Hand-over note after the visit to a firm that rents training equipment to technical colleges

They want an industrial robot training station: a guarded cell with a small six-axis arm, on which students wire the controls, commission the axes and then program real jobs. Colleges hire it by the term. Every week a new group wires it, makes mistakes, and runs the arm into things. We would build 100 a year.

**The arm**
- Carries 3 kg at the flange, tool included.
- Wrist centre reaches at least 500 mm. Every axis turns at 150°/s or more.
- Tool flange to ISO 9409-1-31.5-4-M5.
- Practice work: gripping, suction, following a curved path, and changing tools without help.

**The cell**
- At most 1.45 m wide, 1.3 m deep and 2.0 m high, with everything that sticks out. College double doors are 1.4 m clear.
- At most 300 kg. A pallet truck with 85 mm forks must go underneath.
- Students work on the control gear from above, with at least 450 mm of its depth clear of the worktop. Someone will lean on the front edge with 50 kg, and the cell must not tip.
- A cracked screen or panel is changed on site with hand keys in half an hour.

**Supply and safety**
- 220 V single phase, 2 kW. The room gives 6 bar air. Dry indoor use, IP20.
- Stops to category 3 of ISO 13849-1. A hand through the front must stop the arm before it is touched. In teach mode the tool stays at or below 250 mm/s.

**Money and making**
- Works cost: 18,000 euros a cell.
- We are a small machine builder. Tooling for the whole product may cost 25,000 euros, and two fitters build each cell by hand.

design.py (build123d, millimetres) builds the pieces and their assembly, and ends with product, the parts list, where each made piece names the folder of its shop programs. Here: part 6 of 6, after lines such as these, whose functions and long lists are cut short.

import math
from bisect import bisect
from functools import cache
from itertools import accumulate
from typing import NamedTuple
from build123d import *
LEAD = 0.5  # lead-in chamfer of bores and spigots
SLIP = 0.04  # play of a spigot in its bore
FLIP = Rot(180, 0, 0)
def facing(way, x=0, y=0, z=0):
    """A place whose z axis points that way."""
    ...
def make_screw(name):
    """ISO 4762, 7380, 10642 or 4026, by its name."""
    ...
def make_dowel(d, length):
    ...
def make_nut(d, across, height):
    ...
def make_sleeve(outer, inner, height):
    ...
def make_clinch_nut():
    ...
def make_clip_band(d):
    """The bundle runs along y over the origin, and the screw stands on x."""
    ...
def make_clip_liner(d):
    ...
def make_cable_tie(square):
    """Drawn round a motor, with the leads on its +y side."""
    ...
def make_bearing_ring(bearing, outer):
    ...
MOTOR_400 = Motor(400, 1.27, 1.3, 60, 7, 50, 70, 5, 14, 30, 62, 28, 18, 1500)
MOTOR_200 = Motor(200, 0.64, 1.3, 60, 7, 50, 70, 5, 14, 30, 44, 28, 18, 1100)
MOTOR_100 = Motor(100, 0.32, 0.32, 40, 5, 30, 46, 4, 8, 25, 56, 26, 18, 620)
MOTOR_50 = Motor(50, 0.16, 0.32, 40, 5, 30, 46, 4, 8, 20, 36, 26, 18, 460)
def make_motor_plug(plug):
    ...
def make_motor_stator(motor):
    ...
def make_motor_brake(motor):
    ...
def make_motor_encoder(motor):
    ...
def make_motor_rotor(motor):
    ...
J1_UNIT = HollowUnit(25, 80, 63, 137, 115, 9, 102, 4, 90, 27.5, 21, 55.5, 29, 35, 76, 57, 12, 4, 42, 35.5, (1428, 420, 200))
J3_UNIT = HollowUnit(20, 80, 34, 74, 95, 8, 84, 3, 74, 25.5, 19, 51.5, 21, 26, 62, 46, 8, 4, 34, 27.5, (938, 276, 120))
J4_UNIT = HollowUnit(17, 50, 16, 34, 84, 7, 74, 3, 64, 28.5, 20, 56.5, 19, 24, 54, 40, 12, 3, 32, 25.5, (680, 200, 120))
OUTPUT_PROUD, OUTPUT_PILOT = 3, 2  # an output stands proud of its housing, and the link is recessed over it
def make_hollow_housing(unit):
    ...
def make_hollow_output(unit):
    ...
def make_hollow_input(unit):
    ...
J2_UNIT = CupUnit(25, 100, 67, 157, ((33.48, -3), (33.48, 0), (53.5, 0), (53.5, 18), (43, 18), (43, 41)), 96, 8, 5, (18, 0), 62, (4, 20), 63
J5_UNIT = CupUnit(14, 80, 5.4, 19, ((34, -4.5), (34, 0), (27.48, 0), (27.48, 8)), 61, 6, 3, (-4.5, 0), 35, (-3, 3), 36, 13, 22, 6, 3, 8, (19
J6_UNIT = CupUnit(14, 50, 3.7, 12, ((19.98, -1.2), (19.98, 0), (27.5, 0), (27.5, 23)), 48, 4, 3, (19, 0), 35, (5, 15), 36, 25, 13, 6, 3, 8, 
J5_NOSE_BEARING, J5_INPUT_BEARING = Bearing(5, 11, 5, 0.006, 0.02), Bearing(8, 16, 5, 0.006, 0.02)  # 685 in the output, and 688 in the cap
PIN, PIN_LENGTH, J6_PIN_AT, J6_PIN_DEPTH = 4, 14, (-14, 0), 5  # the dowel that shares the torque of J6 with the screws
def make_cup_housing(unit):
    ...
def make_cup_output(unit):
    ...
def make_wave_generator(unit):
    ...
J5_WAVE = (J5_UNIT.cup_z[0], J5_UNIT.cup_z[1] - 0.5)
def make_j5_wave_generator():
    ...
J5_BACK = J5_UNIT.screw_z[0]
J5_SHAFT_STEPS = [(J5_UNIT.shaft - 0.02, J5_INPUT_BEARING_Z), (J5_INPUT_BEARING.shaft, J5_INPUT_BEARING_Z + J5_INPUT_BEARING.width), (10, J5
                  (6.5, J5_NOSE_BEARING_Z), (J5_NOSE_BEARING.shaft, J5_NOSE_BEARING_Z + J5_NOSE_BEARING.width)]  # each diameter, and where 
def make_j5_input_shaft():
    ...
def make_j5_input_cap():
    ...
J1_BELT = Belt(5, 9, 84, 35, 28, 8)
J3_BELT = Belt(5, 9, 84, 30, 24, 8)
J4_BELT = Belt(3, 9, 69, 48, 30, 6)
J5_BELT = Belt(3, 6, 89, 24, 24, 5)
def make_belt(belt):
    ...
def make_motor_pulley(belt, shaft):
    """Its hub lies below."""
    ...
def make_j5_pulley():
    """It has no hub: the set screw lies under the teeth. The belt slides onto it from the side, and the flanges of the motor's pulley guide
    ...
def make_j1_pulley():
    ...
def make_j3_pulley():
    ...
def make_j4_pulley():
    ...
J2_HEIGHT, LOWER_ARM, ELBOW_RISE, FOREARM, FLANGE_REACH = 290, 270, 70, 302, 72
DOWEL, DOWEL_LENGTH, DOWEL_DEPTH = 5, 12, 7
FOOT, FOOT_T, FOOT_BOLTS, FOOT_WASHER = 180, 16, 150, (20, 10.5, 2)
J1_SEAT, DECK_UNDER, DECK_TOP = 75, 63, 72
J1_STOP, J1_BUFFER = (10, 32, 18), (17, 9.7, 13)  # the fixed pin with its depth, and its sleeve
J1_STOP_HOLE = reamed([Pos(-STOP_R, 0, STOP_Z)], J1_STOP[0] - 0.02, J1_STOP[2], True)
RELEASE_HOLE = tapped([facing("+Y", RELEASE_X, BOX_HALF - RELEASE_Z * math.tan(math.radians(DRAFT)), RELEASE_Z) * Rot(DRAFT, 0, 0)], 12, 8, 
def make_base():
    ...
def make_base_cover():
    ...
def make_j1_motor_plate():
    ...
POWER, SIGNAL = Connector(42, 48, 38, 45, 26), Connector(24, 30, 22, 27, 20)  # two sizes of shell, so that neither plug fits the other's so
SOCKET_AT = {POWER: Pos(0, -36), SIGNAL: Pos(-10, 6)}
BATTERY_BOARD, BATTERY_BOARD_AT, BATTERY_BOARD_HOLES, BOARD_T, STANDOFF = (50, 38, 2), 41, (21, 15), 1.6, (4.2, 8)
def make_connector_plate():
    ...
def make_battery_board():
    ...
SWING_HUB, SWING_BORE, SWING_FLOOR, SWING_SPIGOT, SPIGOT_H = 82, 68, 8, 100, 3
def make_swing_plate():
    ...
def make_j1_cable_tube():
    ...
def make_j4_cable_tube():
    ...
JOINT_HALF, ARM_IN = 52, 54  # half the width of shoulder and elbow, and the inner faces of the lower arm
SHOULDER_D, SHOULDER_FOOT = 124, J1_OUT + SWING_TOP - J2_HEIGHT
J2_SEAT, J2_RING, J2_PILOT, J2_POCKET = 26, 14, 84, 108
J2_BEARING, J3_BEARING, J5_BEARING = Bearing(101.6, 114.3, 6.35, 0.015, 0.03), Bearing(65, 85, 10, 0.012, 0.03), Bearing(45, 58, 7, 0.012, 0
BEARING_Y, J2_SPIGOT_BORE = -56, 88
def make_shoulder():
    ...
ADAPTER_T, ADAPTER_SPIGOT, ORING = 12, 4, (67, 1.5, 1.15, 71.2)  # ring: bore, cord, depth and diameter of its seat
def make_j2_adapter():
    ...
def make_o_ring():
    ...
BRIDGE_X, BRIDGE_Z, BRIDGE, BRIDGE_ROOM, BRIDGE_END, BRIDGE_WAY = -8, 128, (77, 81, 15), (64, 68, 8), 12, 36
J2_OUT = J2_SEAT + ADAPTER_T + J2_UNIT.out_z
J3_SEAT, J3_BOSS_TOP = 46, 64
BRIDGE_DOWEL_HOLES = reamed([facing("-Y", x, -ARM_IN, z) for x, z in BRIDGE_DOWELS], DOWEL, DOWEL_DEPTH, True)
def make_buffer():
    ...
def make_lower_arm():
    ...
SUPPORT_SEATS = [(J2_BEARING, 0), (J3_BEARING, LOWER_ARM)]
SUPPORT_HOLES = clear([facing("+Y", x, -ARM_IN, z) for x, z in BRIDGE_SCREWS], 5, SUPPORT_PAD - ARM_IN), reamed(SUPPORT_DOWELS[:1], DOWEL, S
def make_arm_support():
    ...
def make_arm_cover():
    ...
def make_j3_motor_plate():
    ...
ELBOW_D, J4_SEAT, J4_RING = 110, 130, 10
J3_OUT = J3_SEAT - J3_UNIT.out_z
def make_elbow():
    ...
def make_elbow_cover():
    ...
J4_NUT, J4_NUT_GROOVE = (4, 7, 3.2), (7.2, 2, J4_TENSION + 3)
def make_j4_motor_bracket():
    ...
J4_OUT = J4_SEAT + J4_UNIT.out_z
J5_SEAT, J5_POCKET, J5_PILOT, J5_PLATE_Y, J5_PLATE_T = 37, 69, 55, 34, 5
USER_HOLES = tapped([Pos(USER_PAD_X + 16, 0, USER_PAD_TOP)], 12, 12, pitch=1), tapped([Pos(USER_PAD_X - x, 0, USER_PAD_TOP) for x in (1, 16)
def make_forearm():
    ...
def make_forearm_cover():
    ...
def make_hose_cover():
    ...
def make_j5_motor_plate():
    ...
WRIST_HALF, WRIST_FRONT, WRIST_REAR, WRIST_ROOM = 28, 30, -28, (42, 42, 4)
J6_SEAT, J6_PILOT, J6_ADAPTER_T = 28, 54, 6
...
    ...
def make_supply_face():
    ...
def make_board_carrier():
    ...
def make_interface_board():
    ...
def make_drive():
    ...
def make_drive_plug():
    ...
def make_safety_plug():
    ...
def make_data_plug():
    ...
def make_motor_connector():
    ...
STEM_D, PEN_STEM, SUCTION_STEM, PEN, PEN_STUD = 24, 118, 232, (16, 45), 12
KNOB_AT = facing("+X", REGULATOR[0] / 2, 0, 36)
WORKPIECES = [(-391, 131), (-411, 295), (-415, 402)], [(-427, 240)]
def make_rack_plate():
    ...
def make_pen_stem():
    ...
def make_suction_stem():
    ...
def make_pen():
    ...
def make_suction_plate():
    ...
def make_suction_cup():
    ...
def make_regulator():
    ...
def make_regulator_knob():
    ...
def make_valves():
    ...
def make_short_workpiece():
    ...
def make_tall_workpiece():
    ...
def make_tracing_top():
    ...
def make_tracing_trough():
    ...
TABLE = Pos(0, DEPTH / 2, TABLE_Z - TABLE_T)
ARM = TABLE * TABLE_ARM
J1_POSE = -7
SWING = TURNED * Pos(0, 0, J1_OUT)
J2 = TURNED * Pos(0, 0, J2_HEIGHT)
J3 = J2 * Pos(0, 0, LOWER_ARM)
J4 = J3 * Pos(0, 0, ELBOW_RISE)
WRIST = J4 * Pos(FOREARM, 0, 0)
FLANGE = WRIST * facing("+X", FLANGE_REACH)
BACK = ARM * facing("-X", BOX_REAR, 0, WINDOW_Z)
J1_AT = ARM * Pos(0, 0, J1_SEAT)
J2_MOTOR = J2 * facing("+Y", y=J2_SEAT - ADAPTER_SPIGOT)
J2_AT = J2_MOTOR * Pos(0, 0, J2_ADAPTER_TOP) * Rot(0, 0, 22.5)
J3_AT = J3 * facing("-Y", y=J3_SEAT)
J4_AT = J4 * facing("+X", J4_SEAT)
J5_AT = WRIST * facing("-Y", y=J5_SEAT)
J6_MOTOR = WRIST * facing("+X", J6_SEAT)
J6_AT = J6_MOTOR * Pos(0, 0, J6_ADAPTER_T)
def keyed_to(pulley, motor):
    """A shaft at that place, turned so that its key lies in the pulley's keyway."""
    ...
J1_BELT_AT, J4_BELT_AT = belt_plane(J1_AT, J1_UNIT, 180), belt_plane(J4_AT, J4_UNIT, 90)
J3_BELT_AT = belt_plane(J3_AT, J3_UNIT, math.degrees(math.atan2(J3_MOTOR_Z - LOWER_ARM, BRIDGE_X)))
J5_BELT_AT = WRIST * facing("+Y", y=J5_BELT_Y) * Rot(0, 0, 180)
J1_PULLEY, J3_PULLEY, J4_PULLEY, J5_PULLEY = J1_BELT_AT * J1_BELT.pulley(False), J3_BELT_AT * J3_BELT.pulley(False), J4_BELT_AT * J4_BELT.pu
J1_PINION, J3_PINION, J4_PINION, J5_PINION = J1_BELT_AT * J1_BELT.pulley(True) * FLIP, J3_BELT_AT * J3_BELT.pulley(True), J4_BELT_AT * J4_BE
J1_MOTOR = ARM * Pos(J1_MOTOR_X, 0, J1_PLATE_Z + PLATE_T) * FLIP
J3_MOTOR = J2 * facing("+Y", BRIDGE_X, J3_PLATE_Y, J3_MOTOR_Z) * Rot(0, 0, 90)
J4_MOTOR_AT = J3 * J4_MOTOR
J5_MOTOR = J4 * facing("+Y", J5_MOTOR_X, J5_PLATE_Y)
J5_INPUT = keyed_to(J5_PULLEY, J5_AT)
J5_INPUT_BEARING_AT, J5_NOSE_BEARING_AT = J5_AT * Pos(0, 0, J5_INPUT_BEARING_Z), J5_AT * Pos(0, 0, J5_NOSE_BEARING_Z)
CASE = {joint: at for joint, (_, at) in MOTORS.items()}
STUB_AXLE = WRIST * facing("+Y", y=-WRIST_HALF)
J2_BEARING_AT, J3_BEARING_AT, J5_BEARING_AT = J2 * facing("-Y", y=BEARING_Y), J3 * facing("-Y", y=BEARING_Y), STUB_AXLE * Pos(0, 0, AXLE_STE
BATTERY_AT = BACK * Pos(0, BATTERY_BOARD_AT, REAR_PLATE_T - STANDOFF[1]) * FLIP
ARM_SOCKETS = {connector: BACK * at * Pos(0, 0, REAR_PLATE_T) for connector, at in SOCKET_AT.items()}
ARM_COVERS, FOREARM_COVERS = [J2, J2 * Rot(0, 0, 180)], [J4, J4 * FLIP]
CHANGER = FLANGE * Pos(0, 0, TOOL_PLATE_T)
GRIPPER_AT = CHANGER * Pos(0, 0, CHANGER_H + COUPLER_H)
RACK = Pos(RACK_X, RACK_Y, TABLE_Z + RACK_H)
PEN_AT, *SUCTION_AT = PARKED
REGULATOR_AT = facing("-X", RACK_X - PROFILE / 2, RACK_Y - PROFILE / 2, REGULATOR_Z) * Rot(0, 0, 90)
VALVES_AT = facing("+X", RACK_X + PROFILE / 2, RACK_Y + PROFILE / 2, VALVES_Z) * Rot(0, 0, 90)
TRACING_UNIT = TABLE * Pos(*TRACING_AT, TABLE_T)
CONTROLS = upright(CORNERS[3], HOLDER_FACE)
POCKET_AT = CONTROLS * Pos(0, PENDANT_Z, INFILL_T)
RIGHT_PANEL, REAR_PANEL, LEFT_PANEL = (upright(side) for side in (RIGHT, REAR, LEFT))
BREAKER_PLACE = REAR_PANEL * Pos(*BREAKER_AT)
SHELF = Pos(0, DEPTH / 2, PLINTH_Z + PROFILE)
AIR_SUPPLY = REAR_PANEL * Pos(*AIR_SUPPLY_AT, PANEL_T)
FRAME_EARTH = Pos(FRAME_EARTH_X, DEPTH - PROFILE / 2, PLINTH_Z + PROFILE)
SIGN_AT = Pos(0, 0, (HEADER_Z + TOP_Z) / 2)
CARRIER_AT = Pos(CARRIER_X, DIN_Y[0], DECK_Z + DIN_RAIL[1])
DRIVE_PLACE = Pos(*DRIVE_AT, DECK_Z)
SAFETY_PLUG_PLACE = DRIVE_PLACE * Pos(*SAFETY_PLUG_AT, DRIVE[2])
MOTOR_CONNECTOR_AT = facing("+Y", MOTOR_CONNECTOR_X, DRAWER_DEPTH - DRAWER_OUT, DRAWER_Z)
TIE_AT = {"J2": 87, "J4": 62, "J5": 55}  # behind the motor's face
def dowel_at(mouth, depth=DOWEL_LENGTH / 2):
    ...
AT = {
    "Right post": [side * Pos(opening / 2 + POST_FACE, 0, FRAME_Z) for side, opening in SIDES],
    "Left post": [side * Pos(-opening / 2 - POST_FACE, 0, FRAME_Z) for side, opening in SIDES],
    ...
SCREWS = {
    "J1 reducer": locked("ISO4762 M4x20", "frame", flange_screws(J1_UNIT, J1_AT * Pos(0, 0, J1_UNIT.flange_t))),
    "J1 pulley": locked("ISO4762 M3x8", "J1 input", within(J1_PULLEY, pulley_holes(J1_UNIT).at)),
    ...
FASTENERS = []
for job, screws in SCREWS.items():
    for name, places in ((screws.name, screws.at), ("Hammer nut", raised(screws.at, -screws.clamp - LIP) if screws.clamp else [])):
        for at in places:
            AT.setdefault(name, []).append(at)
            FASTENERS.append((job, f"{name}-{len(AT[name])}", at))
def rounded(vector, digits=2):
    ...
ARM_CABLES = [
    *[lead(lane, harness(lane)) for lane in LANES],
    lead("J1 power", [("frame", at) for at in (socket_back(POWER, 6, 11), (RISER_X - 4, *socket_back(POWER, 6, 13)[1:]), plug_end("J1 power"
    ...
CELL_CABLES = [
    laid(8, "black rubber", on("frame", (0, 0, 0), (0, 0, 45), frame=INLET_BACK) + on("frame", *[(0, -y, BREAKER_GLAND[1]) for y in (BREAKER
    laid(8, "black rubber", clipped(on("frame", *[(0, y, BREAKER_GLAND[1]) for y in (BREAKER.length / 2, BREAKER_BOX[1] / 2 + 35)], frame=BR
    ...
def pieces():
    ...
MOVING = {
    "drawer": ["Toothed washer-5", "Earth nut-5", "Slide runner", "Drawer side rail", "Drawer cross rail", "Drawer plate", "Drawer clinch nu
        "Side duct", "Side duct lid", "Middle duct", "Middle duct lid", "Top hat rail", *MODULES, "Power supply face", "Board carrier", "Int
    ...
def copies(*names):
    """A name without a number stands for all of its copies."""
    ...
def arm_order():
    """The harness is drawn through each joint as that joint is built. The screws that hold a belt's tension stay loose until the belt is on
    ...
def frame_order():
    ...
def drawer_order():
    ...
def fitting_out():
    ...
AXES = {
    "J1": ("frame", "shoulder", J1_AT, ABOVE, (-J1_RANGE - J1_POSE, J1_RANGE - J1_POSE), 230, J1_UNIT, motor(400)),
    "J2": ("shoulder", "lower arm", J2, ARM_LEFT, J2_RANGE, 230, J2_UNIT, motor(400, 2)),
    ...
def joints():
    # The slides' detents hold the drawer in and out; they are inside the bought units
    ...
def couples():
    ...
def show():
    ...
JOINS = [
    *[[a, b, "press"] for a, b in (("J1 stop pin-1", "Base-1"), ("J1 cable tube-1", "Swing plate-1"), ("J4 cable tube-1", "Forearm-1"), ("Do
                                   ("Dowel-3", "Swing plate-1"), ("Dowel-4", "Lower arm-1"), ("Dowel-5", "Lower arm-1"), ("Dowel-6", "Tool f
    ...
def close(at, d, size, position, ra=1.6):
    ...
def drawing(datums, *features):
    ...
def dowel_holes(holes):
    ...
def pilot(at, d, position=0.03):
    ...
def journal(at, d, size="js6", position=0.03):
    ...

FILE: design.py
def tolerances():
    """The seats of bearings, reducers, motors and dowels, which are held closer than the rest."""
    bridge_end = (BRIDGE_X + 28, -ARM_IN, BRIDGE_Z)
    return {
        "Base": drawing([(0, 55, J1_SEAT)], pilot(Pos(0, 0, J1_SEAT), J1_UNIT.body)),
        "Swing plate": drawing([(33, 0, 0)], pilot(FLIP * Pos(0, 0, OUTPUT_PILOT + 1), J1_UNIT.out_d)),
        "Shoulder": drawing([(60, 0, SHOULDER_FOOT)], journal(facing("-Y", y=BEARING_Y - J2_BEARING.width), J2_BEARING.shaft, "js7", 0.05), pilot(facing("+Y", y=J2_SEAT), J2_PILOT, 0.05)),
        "J2 adapter": drawing([(33, 0, 0)], pilot(FLIP, MOTOR_400.pilot, 0.025), journal(FLIP, J2_PILOT - SLIP, position=0.025)),
        "Lower arm": drawing([bridge_end], *dowel_holes(BRIDGE_DOWEL_HOLES), pilot(facing("-Y", y=J2_OUT - OUTPUT_PILOT - 1), J2_UNIT.out_d, 0.035), pilot(facing("-Y", 0, J3_SEAT, LOWER_ARM), J3_UNIT.body, 0.035)),
        "Arm support": drawing([bridge_end], *dowel_holes(SUPPORT_HOLES[1]), *[journal(facing("+Y", 0, -ARM_IN, z), bearing.housing, "JS7", 0.05) for bearing, z in SUPPORT_SEATS]),
        "Elbow": drawing([(28, J3_OUT, 0)], pilot(facing("+Y", y=J3_OUT + OUTPUT_PILOT + 1), J3_UNIT.out_d), journal(facing("-Y", y=BEARING_Y - J3_BEARING.width), J3_BEARING.shaft, "js7", 0.05),
                         pilot(facing("+X", J4_SEAT, 0, ELBOW_RISE), J4_UNIT.body, 0.1)),
        "Forearm": drawing([(FOREARM, J5_SEAT, 33)], pilot(facing("+Y", FOREARM, J5_SEAT), J5_PILOT), journal(facing("-Y", FOREARM, J5_BEARING_Y), J5_BEARING.housing, "JS7", 0.05),
                           pilot(facing("-X", J4_OUT - OUTPUT_PILOT - 1), J4_UNIT.out_d, 0.1)),
        "Wrist": drawing([(0, J5_OUT, 16)], pilot(facing("+Y", y=WRIST_HALF), J5_UNIT.out_d), pilot(facing("-Y", y=-WRIST_HALF), AXLE_PILOT, 0.05), pilot(facing("+X", WRIST_FRONT + 1), J6_PILOT, 0.1)),
        "Stub axle": drawing([(0, 20, 0)], journal(Pos(0, 0, -LEAD - 3), J5_BEARING.shaft, position=0.02), journal(Pos(0, 0, 2.6), AXLE_PILOT - SLIP, position=0.02)),
        "J5 input cap": drawing([(0, 25, J5_BACK)], journal(Pos(0, 0, J5_BACK), J5_INPUT_BEARING.housing, "JS7", 0.02)),
        "J5 input shaft": drawing([(0, 4.5, J5_WAVE[0])], *[journal(Pos(0, 0, end), d, position=0.02) for d, end in J5_SHAFT_STEPS[1::2]]),
        "J6 adapter": drawing([(0, 20, 0)], pilot(FLIP, MOTOR_50.pilot, 0.02), journal(FLIP * Pos(0, 0, 1), J6_PILOT - SLIP, position=0.02)),
        "Tool flange": drawing([(-15, 5, 0)], close(Location(), FLANGE_RECESS, "H7", 0.02), *dowel_holes(FLANGE_HOLES[1])),
    }


if __name__ == "__main__":
    assembly = Compound(children=[
        *[at * make_right_post() for at in AT["Right post"]],  # Right post
        *[at * make_left_post() for at in AT["Left post"]],  # Left post
        *[at * make_front_plinth() for at in AT["Front plinth"]],  # Front plinth
        *[at * make_long_beam() for at in AT["Long beam"]],  # Long beam
        *[at * make_side_beam() for at in AT["Side beam"]],  # Side beam
        *[at * make_bearer() for at in AT["Bearer"]],  # Bearer
        *[at * make_long_rail() for at in AT["Long rail"]],  # Long rail
        *[at * make_side_rail() for at in AT["Side rail"]],  # Side rail
        *[at * make_corner_beam() for at in AT["Corner beam"]],  # Corner beam
        *[at * make_corner_rail() for at in AT["Corner rail"]],  # Corner rail
        *[at * make_foot_plate() for at in AT["Foot plate"]],  # Foot plate
        *[at * make_cap_plate() for at in AT["Cap plate"]],  # Cap plate
        *[at * make_levelling_stud() for at in AT["Levelling foot stud"]],  # Levelling foot stud
        *[at * make_levelling_base() for at in AT["Levelling foot base"]],  # Levelling foot base
        *[at * make_nut(16, 24, LOCK_NUT) for at in AT["Foot lock nut"]],  # Foot lock nut
        TABLE * make_table(),  # Table-1
        SHELF * make_shelf(),  # Shelf-1
        TABLE * Pos(*GROMMET_AT, TABLE_T) * make_grommet(GROMMET_D, TABLE_T),  # Table grommet-1
        LEFT_PANEL * make_left_panel(),  # Left panel-1
        RIGHT_PANEL * make_right_panel(),  # Right panel-1
        REAR_PANEL * make_rear_panel(),  # Rear panel-1
        *[at * make_infill() for at in AT["Infill"]],  # Infill
        CONTROLS * make_control_infill(),  # Control infill-1
        SIGN_AT * make_sign(),  # Sign-1
        *[at * make_side_guard() for at in AT["Side guard"]],  # Side guard
        upright(REAR, HOLDER_FACE) * make_rear_guard(),  # Rear guard-1
        *[at * make_guard_holder() for at in AT["Guard holder"]],  # Guard holder
        *[at * make_curtain_bar() for at in AT["Light curtain bar"]],  # Light curtain bar
        *[at * make_curtain_window() for at in AT["Light curtain window"]],  # Light curtain window
        *[at * make_curtain_cap(CURTAIN_TAIL) for at in AT["Light curtain foot"]],  # Light curtain foot
        *[at * make_curtain_cap(0) for at in AT["Light curtain cap"]],  # Light curtain cap
        CONTROLS * Pos(0, STOP_BUTTON_Z, INFILL_T) * make_mushroom(40, 44, BUTTON_THREAD),  # Emergency stop button-1
        CONTROLS * Pos(0, RESET_BUTTON_Z, INFILL_T) * make_mushroom(30, 40, BUTTON_THREAD),  # Reset button-1
        *[at * make_contact_block() for at in AT["Contact block"]],  # Contact block
        RIGHT_PANEL * Pos(*MAIN_SWITCH_AT, PANEL_T) * make_switch_knob(),  # Main switch knob-1
        RIGHT_PANEL * Pos(*MAIN_SWITCH_AT) * FLIP * make_contact_block(),  # Main switch-1
        REAR_PANEL * Pos(*INLET_AT, PANEL_T) * make_socket(SIGNAL),  # Mains inlet-1
        BREAKER_PLACE * make_breaker_box(),  # Breaker box-1
        BREAKER_PLACE * Pos(0, 0, BREAKER_SEAT) * make_module("Breaker"),  # Breaker-1
        *[at * make_sleeve(*TOOTHED_WASHER) for at in AT["Toothed washer"]],  # Toothed washer
        *[at * make_nut(6, 10, 5.2) for at in AT["Earth nut"]],  # Earth nut
        FRAME_EARTH * make_sleeve(*WASHER),  # Earth washer-1
        *[at * make_sleeve(*WASHER) for at in AT["Washer"]],  # Washer
        AIR_SUPPLY * make_bulkhead(SUPPLY_THREAD, SUPPLY_TUBE),  # Air supply bulkhead-1
        AIR_SUPPLY * Pos(0, 0, -PANEL_T) * FLIP * make_nut(SUPPLY_THREAD, 18, 6),  # Air supply nut-1
        CONTROLS * Pos(0, LEAD_HOLE[0], INFILL_T) * make_grommet(LEAD_HOLE[1], INFILL_T),  # Lead grommet-1
        POCKET_AT * make_pendant_pocket(),  # Pendant pocket-1
        *[at * make_nut(6, 10, 5.2) for at in AT["Pocket nut"]],  # Pocket nut
        POCKET_AT * make_pendant(),  # Teach pendant-1
        POCKET_AT * PENDANT_STOP * make_mushroom(28, 22, 0),  # Pendant stop button-1
        *[at * make_slide_rail() for at in AT["Slide rail"]],  # Slide rail
        *[at * make_slide_runner() for at in AT["Slide runner"]],  # Slide runner
        *[at * make_drawer_side_rail() for at in AT["Drawer side rail"]],  # Drawer side rail
        *[at * make_drawer_cross_rail() for at in AT["Drawer cross rail"]],  # Drawer cross rail
        Pos(0, 0, PLATE_Z) * make_drawer_plate(),  # Drawer plate-1
        *[at * make_clinch_nut() for at in AT["Drawer clinch nut"]],  # Drawer clinch nut
        *[at * make_handle() for at in AT["Handle"]],  # Handle
        *[at * make_slot_cap() for at in AT["Slot cap"]],  # Slot cap
        *[at * make_duct("Long") for at in AT["Long duct"]],  # Long duct
        *[at * make_duct_lid("Long") for at in AT["Long duct lid"]],  # Long duct lid
        *[at * make_duct("Side") for at in AT["Side duct"]],  # Side duct
        *[at * make_duct_lid("Side") for at in AT["Side duct lid"]],  # Side duct lid
        *[at * make_duct("Middle") for at in AT["Middle duct"]],  # Middle duct
        *[at * make_duct_lid("Middle") for at in AT["Middle duct lid"]],  # Middle duct lid
        *[at * make_din_rail() for at in AT["Top hat rail"]],  # Top hat rail
        *[at * make_module("Controller") for at in AT["Controller"]],  # Controller
        *[at * make_module("I/O module") for at in AT["I/O module"]],  # I/O module
        *[at * make_module("PLC") for at in AT["PLC"]],  # PLC
        *[at * make_module("Safety relay") for at in AT["Safety relay"]],  # Safety relay
        *[at * make_module("Power supply") for at in AT["Power supply"]],  # Power supply
        *[at * make_module("Earth terminal") for at in AT["Earth terminal"]],  # Earth terminal
        *[at * make_module("Live terminal") for at in AT["Live terminal"]],  # Live terminal
        *[at * make_module("Neutral terminal") for at in AT["Neutral terminal"]],  # Neutral terminal
        *[at * make_module("Fuse block") for at in AT["Fuse block"]],  # Fuse block
        *[at * make_module("Pendant terminals") for at in AT["Pendant terminals"]],  # Pendant terminals
        *[at * make_module("Contactor") for at in AT["Contactor"]],  # Contactor
        *[at * make_module("Terminal strip") for at in AT["Terminal strip"]],  # Terminal strip
        *[at * make_module("Brake selector") for at in AT["Brake selector"]],  # Brake selector
        AT["Power supply"][0] * Pos(0, 0, MODULES["Power supply"].height) * make_supply_face(),  # Power supply face-1
        CARRIER_AT * make_board_carrier(),  # Board carrier-1
        CARRIER_AT * Pos(0, 0, CARRIER_H) * make_interface_board(),  # Interface board-1
        DRIVE_PLACE * make_drive(),  # Servo drive-1
        *[at * make_drive_plug() for at in AT["Drive plug"]],  # Drive plug
        *[at * make_data_plug() for at in AT["Data plug"]],  # Data plug
        SAFETY_PLUG_PLACE * make_safety_plug(),  # Safety plug-1
        MOTOR_CONNECTOR_AT * make_motor_connector(),  # Motor connector-1
        *[at * make_clip_band(8) for at in AT["P-clip 8 band"]],  # P-clip 8 band
        *[at * make_clip_liner(8) for at in AT["P-clip 8 liner"]],  # P-clip 8 liner
        *[at * make_clip_band(12) for at in AT["P-clip 12 band"]],  # P-clip 12 band
        *[at * make_clip_liner(12) for at in AT["P-clip 12 liner"]],  # P-clip 12 liner
        *[at * make_clip_band(15) for at in AT["P-clip 15 band"]],  # P-clip 15 band
        *[at * make_clip_liner(15) for at in AT["P-clip 15 liner"]],  # P-clip 15 liner
        *[at * make_clip_band(18) for at in AT["P-clip 18 band"]],  # P-clip 18 band
        *[at * make_clip_liner(18) for at in AT["P-clip 18 liner"]],  # P-clip 18 liner
        *[at * make_clip_band(20) for at in AT["P-clip 20 band"]],  # P-clip 20 band
        *[at * make_clip_liner(20) for at in AT["P-clip 20 liner"]],  # P-clip 20 liner
        RACK * Pos(0, 0, -RACK_H / 2) * Rot(0, 90, 0) * Rot(90, 0, 0) * make_rack_post(),  # Rack post-1
        RACK * make_rack_plate(),  # Rack plate-1
        PEN_AT * make_pen_stem(),  # Pen stem-1
        PEN_AT * Pos(0, 0, -PEN_STEM) * make_pen(),  # Pen-1
        *[at * make_suction_stem() for at in AT["Suction stem"]],  # Suction stem
        *[at * make_suction_plate() for at in AT["Suction plate"]],  # Suction plate
        *[at * make_suction_cup() for at in AT["Suction cup"]],  # Suction cup
        *[at * make_air_elbow() for at in AT["Cup elbow"]],  # Cup elbow
        *[at * make_air_elbow(tee=True) for at in AT["Cup tee"]],  # Cup tee
        REGULATOR_AT * make_regulator(),  # Regulator-1
        REGULATOR_AT * KNOB_AT * make_regulator_knob(),  # Regulator knob-1
        VALVES_AT * make_valves(),  # Valve block-1
        TRACING_UNIT * make_tracing_trough(),  # Tracing trough-1
        TRACING_UNIT * make_tracing_top(),  # Tracing top-1
        *[at * make_clinch_nut() for at in AT["Trough clinch nut"]],  # Trough clinch nut
        *[at * make_short_workpiece() for at in AT["Short workpiece"]],  # Short workpiece
        Pos(*WORKPIECES[1][0], TABLE_Z) * make_tall_workpiece(),  # Tall workpiece-1
        ARM * make_base(),  # Base-1
        ARM * make_base_cover(),  # Base cover-1
        BACK * make_connector_plate(),  # Connector plate-1
        BATTERY_AT * make_battery_board(),  # Battery board-1
        *[at * make_sleeve(*FOOT_WASHER) for at in AT["Foot washer"]],  # Foot washer
        *[at * make_sleeve(STANDOFF[0], 3, STANDOFF[1]) for at in AT["Standoff"]],  # Standoff
        ARM_SOCKETS[POWER] * make_socket(POWER),  # Power socket-1
        ARM_SOCKETS[POWER] * make_angled_plug(POWER),  # Power plug-1
        BACK * SOCKET_AT[POWER] * FLIP * make_sleeve(POWER.flange + 2, POWER.thread, SOCKET_NUT),  # Power socket nut-1
        ARM_SOCKETS[SIGNAL] * make_socket(SIGNAL),  # Signal socket-1
        ARM_SOCKETS[SIGNAL] * make_angled_plug(SIGNAL),  # Signal plug-1
        *[at * make_nut(SIGNAL.thread, SIGNAL.flange, SOCKET_NUT) for at in AT["Socket nut"]],  # Socket nut
        ARM * RELEASE_HOLE.at[0] * make_release_button(),  # Brake release button-1
        *[at * make_bulkhead(BULKHEAD[0], AIR_TUBE) for at in AT["Air bulkhead"]],  # Air bulkhead
        *[at * make_nut(BULKHEAD[0], 13, 3) for at in AT["Bulkhead nut"]],  # Bulkhead nut
        J4 * USER_HOLES[0].at[0] * make_user_socket(),  # User socket-1
        dowel_at(ARM * J1_STOP_HOLE.at[0], J1_STOP[2]) * make_dowel(*J1_STOP[:2]),  # J1 stop pin-1
        ARM * J1_STOP_HOLE.at[0] * make_sleeve(*J1_BUFFER),  # J1 buffer-1
        *[at * make_buffer() for at in AT["Buffer"]],  # Buffer
        *[at * make_dowel(PIN, PIN_LENGTH) for at in AT["Locating pin"]],  # Locating pin
        *[at * make_dowel(*TOOL_DOWEL) for at in AT["Tool dowel"]],  # Tool dowel
        *[at * make_dowel(DOWEL, DOWEL_LENGTH) for at in AT["Dowel"]],  # Dowel
        SWING * make_swing_plate(),  # Swing plate-1
        SWING * Pos(0, 0, SWING_FLOOR) * make_j1_cable_tube(),  # J1 cable tube-1
        J2 * make_shoulder(),  # Shoulder-1
        J2_MOTOR * make_j2_adapter(),  # J2 adapter-1
        J2_AT * Pos(0, 0, -ORING[2] / 2) * make_o_ring(),  # O-ring-1
        J2 * make_lower_arm(),  # Lower arm-1
        J2 * make_arm_support(),  # Arm support-1
        *[at * make_arm_cover() for at in AT["Arm cover"]],  # Arm cover
        J3 * make_elbow(),  # Elbow-1
        J3 * make_elbow_cover(),  # Elbow cover-1
        J4 * make_forearm(),  # Forearm-1
        FOREARM_COVERS[0] * make_forearm_cover(),  # Forearm cover-1
        FOREARM_COVERS[1] * make_hose_cover(),  # Hose cover-1
        J4 * facing("+X", J4_OUT) * make_j4_cable_tube(),  # J4 cable tube-1
        STUB_AXLE * make_stub_axle(),  # Stub axle-1
        WRIST * make_wrist(),  # Wrist-1
        *[at * make_wrist_cap() for at in AT["Wrist cap"]],  # Wrist cap
        J6_MOTOR * make_j6_adapter(),  # J6 adapter-1
        FLANGE * make_tool_flange(),  # Tool flange-1
        J1_MOTOR * make_j1_motor_plate(),  # J1 motor plate-1
        J3_MOTOR * make_j3_motor_plate(),  # J3 motor plate-1
        J3 * make_j4_motor_bracket(),  # J4 motor bracket-1
        *[at * make_nut(*J4_NUT) for at in AT["J4 motor nut"]],  # J4 motor nut
        J5_MOTOR * make_j5_motor_plate(),  # J5 motor plate-1
        J5_AT * make_j5_input_cap(),  # J5 input cap-1
        J5_INPUT * make_j5_input_shaft(),  # J5 input shaft-1
        *[at * make_motor_plug("Motor plug") for at in AT["Motor plug"]],  # Motor plug
        *[at * make_motor_plug("Encoder plug") for at in AT["Encoder plug"]],  # Encoder plug
        CASE["J1"] * make_motor_stator(MOTOR_400),  # Motor 400 W stator-1
        CASE["J2"] * make_motor_stator(MOTOR_400),  # Motor 400 W stator-2
        CASE["J1"] * make_motor_brake(MOTOR_400),  # Motor 400 W brake-1
        CASE["J2"] * make_motor_brake(MOTOR_400),  # Motor 400 W brake-2
        CASE["J1"] * make_motor_encoder(MOTOR_400),  # Motor 400 W encoder-1
        CASE["J2"] * make_motor_encoder(MOTOR_400),  # Motor 400 W encoder-2

        keyed_to(J1_PINION, J1_MOTOR) * make_motor_rotor(MOTOR_400),  # Motor 400 W rotor-1
        keyed_to(J2_AT, J2_MOTOR) * make_motor_rotor(MOTOR_400),  # Motor 400 W rotor-2
        CASE["J3"] * make_motor_stator(MOTOR_200),  # Motor 200 W stator-1
        CASE["J3"] * make_motor_brake(MOTOR_200),  # Motor 200 W brake-1
        CASE["J3"] * make_motor_encoder(MOTOR_200),  # Motor 200 W encoder-1
        keyed_to(J3_PINION, J3_MOTOR) * make_motor_rotor(MOTOR_200),  # Motor 200 W rotor-1
        CASE["J4"] * make_motor_stator(MOTOR_100),  # Motor 100 W stator-1
        CASE["J4"] * make_motor_brake(MOTOR_100),  # Motor 100 W brake-1
        CASE["J4"] * make_motor_encoder(MOTOR_100),  # Motor 100 W encoder-1
        keyed_to(J4_PINION, J4_MOTOR_AT) * make_motor_rotor(MOTOR_100),  # Motor 100 W rotor-1
        CASE["J5"] * make_motor_stator(MOTOR_50),  # Motor 50 W stator-1
        CASE["J6"] * make_motor_stator(MOTOR_50),  # Motor 50 W stator-2
        CASE["J5"] * make_motor_brake(MOTOR_50),  # Motor 50 W brake-1
        CASE["J6"] * make_motor_brake(MOTOR_50),  # Motor 50 W brake-2
        CASE["J5"] * make_motor_encoder(MOTOR_50),  # Motor 50 W encoder-1
        CASE["J6"] * make_motor_encoder(MOTOR_50),  # Motor 50 W encoder-2
        keyed_to(J5_PINION, J5_MOTOR) * make_motor_rotor(MOTOR_50),  # Motor 50 W rotor-1
        J6_MOTOR * make_motor_rotor(MOTOR_50),  # Motor 50 W rotor-2
        J1_AT * make_hollow_housing(J1_UNIT),  # J1 reducer housing-1
        J1_AT * Rot(0, 0, J1_POSE) * make_hollow_output(J1_UNIT),  # J1 reducer output-1
        keyed_to(J1_PULLEY, J1_AT) * make_hollow_input(J1_UNIT),  # J1 wave generator-1
        J1_PULLEY * make_j1_pulley(),  # J1 pulley-1
        J3_AT * make_hollow_housing(J3_UNIT),  # J3 reducer housing-1
        J3_AT * make_hollow_output(J3_UNIT),  # J3 reducer output-1
        keyed_to(J3_PULLEY, J3_AT) * make_hollow_input(J3_UNIT),  # J3 wave generator-1
        J3_PULLEY * make_j3_pulley(),  # J3 pulley-1
        J4_AT * make_hollow_housing(J4_UNIT),  # J4 reducer housing-1
        J4_AT * make_hollow_output(J4_UNIT),  # J4 reducer output-1
        keyed_to(J4_PULLEY, J4_AT) * make_hollow_input(J4_UNIT),  # J4 wave generator-1
        J4_PULLEY * make_j4_pulley(),  # J4 pulley-1
        J2_AT * make_cup_housing(J2_UNIT),  # J2 reducer housing-1
        J2_AT * make_cup_output(J2_UNIT),  # J2 reducer output-1
        J2_AT * make_wave_generator(J2_UNIT),  # J2 wave generator-1
        J5_AT * make_cup_housing(J5_UNIT),  # J5 reducer housing-1
        J5_AT * make_cup_output(J5_UNIT),  # J5 reducer output-1
        J5_INPUT * make_j5_wave_generator(),  # J5 wave generator-1
        J6_AT * make_cup_housing(J6_UNIT),  # J6 reducer housing-1
        J6_AT * make_cup_output(J6_UNIT),  # J6 reducer output-1
        J6_AT * make_wave_generator(J6_UNIT),  # J6 wave generator-1
        J1_PINION * make_motor_pulley(J1_BELT, 14),  # J1 motor pulley-1
        J1_BELT_AT * make_belt(J1_BELT),  # J1 belt-1
        J3_PINION * make_motor_pulley(J3_BELT, 14),  # J3 motor pulley-1
        J3_BELT_AT * make_belt(J3_BELT),  # J3 belt-1
        J4_PINION * make_motor_pulley(J4_BELT, 8),  # J4 motor pulley-1
        J4_BELT_AT * make_belt(J4_BELT),  # J4 belt-1
        J5_PINION * make_motor_pulley(J5_BELT, 8),  # J5 motor pulley-1
        J5_PULLEY * make_j5_pulley(),  # J5 pulley-1
        J5_BELT_AT * make_belt(J5_BELT),  # J5 belt-1
        J2_BEARING_AT * make_bearing_ring(J2_BEARING, False),  # J2 bearing inner ring-1
        J2_BEARING_AT * make_bearing_ring(J2_BEARING, True),  # J2 bearing outer ring-1
        J3_BEARING_AT * make_bearing_ring(J3_BEARING, False),  # J3 bearing inner ring-1
        J3_BEARING_AT * make_bearing_ring(J3_BEARING, True),  # J3 bearing outer ring-1
        J5_BEARING_AT * make_bearing_ring(J5_BEARING, False),  # J5 bearing inner ring-1
        J5_BEARING_AT * make_bearing_ring(J5_BEARING, True),  # J5 bearing outer ring-1
        J5_INPUT_BEARING_AT * make_bearing_ring(J5_INPUT_BEARING, False),  # J5 input bearing inner ring-1
        J5_INPUT_BEARING_AT * make_bearing_ring(J5_INPUT_BEARING, True),  # J5 input bearing outer ring-1
        J5_NOSE_BEARING_AT * make_bearing_ring(J5_NOSE_BEARING, False),  # J5 nose bearing inner ring-1
        J5_NOSE_BEARING_AT * make_bearing_ring(J5_NOSE_BEARING, True),  # J5 nose bearing outer ring-1
        CASE["J2"] * Pos(0, 0, -TIE_AT["J2"]) * make_cable_tie(MOTOR_400.square),  # Long cable tie-1
        *[at * make_cable_tie(MOTOR_50.square) for at in AT["Short cable tie"]],  # Short cable tie
        FLANGE * make_tool_plate(),  # Tool plate-1
        CHANGER * make_changer(),  # Tool changer-1
        *[at * make_coupler() for at in AT["Tool coupler"]],  # Tool coupler
        GRIPPER_AT * make_gripper_body(),  # Gripper body-1
        *[at * make_gripper_jaw() for at in AT["Gripper jaw"]],  # Gripper jaw
        *[at * make_finger() for at in AT["Finger"]],  # Finger
        *[at * make_air_elbow() for at in AT["Air elbow"]],  # Air elbow
        *[at * make_screw("ISO10642 M3x8") for at in AT["Countersunk screw M3x8, thread lock"]],  # Countersunk screw M3x8, thread lock
        *[at * make_screw("ISO10642 M6x20") for at in AT["Countersunk screw M6x20, thread lock"]],  # Countersunk screw M6x20, thread lock
        *[at * make_screw("ISO10642 M8x25") for at in AT["Countersunk screw M8x25, thread lock"]],  # Countersunk screw M8x25, thread lock
        *[at * make_screw("ISO4026 M3x4") for at in AT["Set screw M3x4, thread lock"]],  # Set screw M3x4, thread lock
        *[at * make_screw("ISO4026 M4x6") for at in AT["Set screw M4x6, thread lock"]],  # Set screw M4x6, thread lock
        *[at * make_screw("ISO4762 M3x8") for at in AT["Cap screw M3x8"]],  # Cap screw M3x8
        *[at * make_screw("ISO4762 M3x8") for at in AT["Cap screw M3x8, thread lock"]],  # Cap screw M3x8, thread lock
        *[at * make_screw("ISO4762 M3x10") for at in AT["Cap screw M3x10"]],  # Cap screw M3x10
        *[at * make_screw("ISO4762 M3x10") for at in AT["Cap screw M3x10, thread lock"]],  # Cap screw M3x10, thread lock
        *[at * make_screw("ISO4762 M3x14") for at in AT["Cap screw M3x14, thread lock"]],  # Cap screw M3x14, thread lock
        *[at * make_screw("ISO4762 M3x16") for at in AT["Cap screw M3x16, thread lock"]],  # Cap screw M3x16, thread lock
        *[at * make_screw("ISO4762 M3x20") for at in AT["Cap screw M3x20, thread lock"]],  # Cap screw M3x20, thread lock
        *[at * make_screw("ISO4762 M3x30") for at in AT["Cap screw M3x30, thread lock"]],  # Cap screw M3x30, thread lock
        *[at * make_screw("ISO4762 M4x10") for at in AT["Cap screw M4x10"]],  # Cap screw M4x10
        *[at * make_screw("ISO4762 M4x10") for at in AT["Cap screw M4x10, thread lock"]],  # Cap screw M4x10, thread lock
        *[at * make_screw("ISO4762 M4x12") for at in AT["Cap screw M4x12, thread lock"]],  # Cap screw M4x12, thread lock
        *[at * make_screw("ISO4762 M4x14") for at in AT["Cap screw M4x14, thread lock"]],  # Cap screw M4x14, thread lock
        *[at * make_screw("ISO4762 M4x16") for at in AT["Cap screw M4x16"]],  # Cap screw M4x16
        *[at * make_screw("ISO4762 M4x16") for at in AT["Cap screw M4x16, thread lock"]],  # Cap screw M4x16, thread lock
        *[at * make_screw("ISO4762 M4x20") for at in AT["Cap screw M4x20, thread lock"]],  # Cap screw M4x20, thread lock
        *[at * make_screw("ISO4762 M4x35") for at in AT["Cap screw M4x35"]],  # Cap screw M4x35
        *[at * make_screw("ISO4762 M5x12") for at in AT["Cap screw M5x12, thread lock"]],  # Cap screw M5x12, thread lock
        *[at * make_screw("ISO4762 M5x14") for at in AT["Cap screw M5x14, thread lock"]],  # Cap screw M5x14, thread lock
        *[at * make_screw("ISO4762 M5x20") for at in AT["Cap screw M5x20, thread lock"]],  # Cap screw M5x20, thread lock
        *[at * make_screw("ISO4762 M5x40") for at in AT["Cap screw M5x40, thread lock"]],  # Cap screw M5x40, thread lock
        *[at * make_screw("ISO4762 M6x10") for at in AT["Cap screw M6x10"]],  # Cap screw M6x10
        *[at * make_screw("ISO4762 M6x10") for at in AT["Cap screw M6x10, thread lock"]],  # Cap screw M6x10, thread lock
        *[at * make_screw("ISO4762 M6x16") for at in AT["Cap screw M6x16, thread lock"]],  # Cap screw M6x16, thread lock
        *[at * make_screw("ISO4762 M6x20") for at in AT["Cap screw M6x20, thread lock"]],  # Cap screw M6x20, thread lock
        *[at * make_screw("ISO4762 M8x10") for at in AT["Cap screw M8x10, thread lock"]],  # Cap screw M8x10, thread lock
        *[at * make_screw("ISO4762 M8x20") for at in AT["Cap screw M8x20, thread lock"]],  # Cap screw M8x20, thread lock
        *[at * make_screw("ISO4762 M8x30") for at in AT["Cap screw M8x30, thread lock"]],  # Cap screw M8x30, thread lock
        *[at * make_screw("ISO4762 M10x30") for at in AT["Cap screw M10x30, thread lock"]],  # Cap screw M10x30, thread lock
        *[at * make_screw("ISO7380 M4x6") for at in AT["Button screw M4x6"]],  # Button screw M4x6
        *[at * make_screw("ISO7380 M4x10") for at in AT["Button screw M4x10"]],  # Button screw M4x10
        *[at * make_screw("ISO7380 M6x10") for at in AT["Button screw M6x10"]],  # Button screw M6x10
        *[at * make_screw("ISO7380 M6x12") for at in AT["Button screw M6x12"]],  # Button screw M6x12
        *[at * make_screw("ISO7380 M6x14") for at in AT["Button screw M6x14"]],  # Button screw M6x14
        *[at * make_screw("ISO7380 M6x16") for at in AT["Button screw M6x16"]],  # Button screw M6x16
        *[at * make_screw("ISO7380 M6x20") for at in AT["Button screw M6x20"]],  # Button screw M6x20
        *[at * make_screw("ISO7380 M8x20") for at in AT["Button screw M8x20, thread lock"]],  # Button screw M8x20, thread lock
        *[at * make_screw("ISO7380 M8x25") for at in AT["Button screw M8x25, thread lock"]],  # Button screw M8x25, thread lock
        *[at * make_hammer_nut() for at in AT["Hammer nut"]],  # Hammer nut
    ])

    product = {
        "name": "Industrial robot electrical training station with a six-axis robot arm",
        "yearly": 100,
        "pieces": pieces(),
        "bodies": {"frame": ["Table-1"], **{body: copies(*names) + [copy for job, copy, _ in FASTENERS if SCREWS[job].body == body] for body, names in MOVING.items()}},
        "joins": JOINS,
        "joints": joints(),
        "stops": [*[{"joint": "drawer", "at": end, "between": ["Slide runner-1", "Slide rail-1"]} for end in (0, DRAWER_OUT)],
                  *[{"joint": f"jaw {k}", "at": end, "between": [f"Gripper jaw-{k}", "Gripper body-1"]} for k in (1, 2) for end in (0, JAW_STROKE)]],
        "couples": couples(),
        "drives": [*[{"joint": name, "by": [parts[0], parts[-1]], "rated": unit.rated, "peak": unit.peak, "speed": speed, "brake": True} for name, (*_, speed, unit, parts) in AXES.items()],
                   *[{"joint": f"jaw {k}", "by": ["Gripper body-1", f"Gripper jaw-{k}"], "rated": 42, "peak": 42, "speed": 50} for k in (1, 2)]],
        "tools": [{"on": "Tool flange-1", "at": rounded(FLANGE.position), "payload_kg": 3}],
        "cables": ARM_CABLES + CELL_CABLES,
        "order": arm_order() + frame_order() + drawer_order() + fitting_out(),
        "tolerances": tolerances(),
        "show": show(),
        "spec": {"grams": 250000, "volts": 220, "watts": 2000, "ip": 20, "mates": [["Tool flange-1", "PCD 31.5"]]},
    }
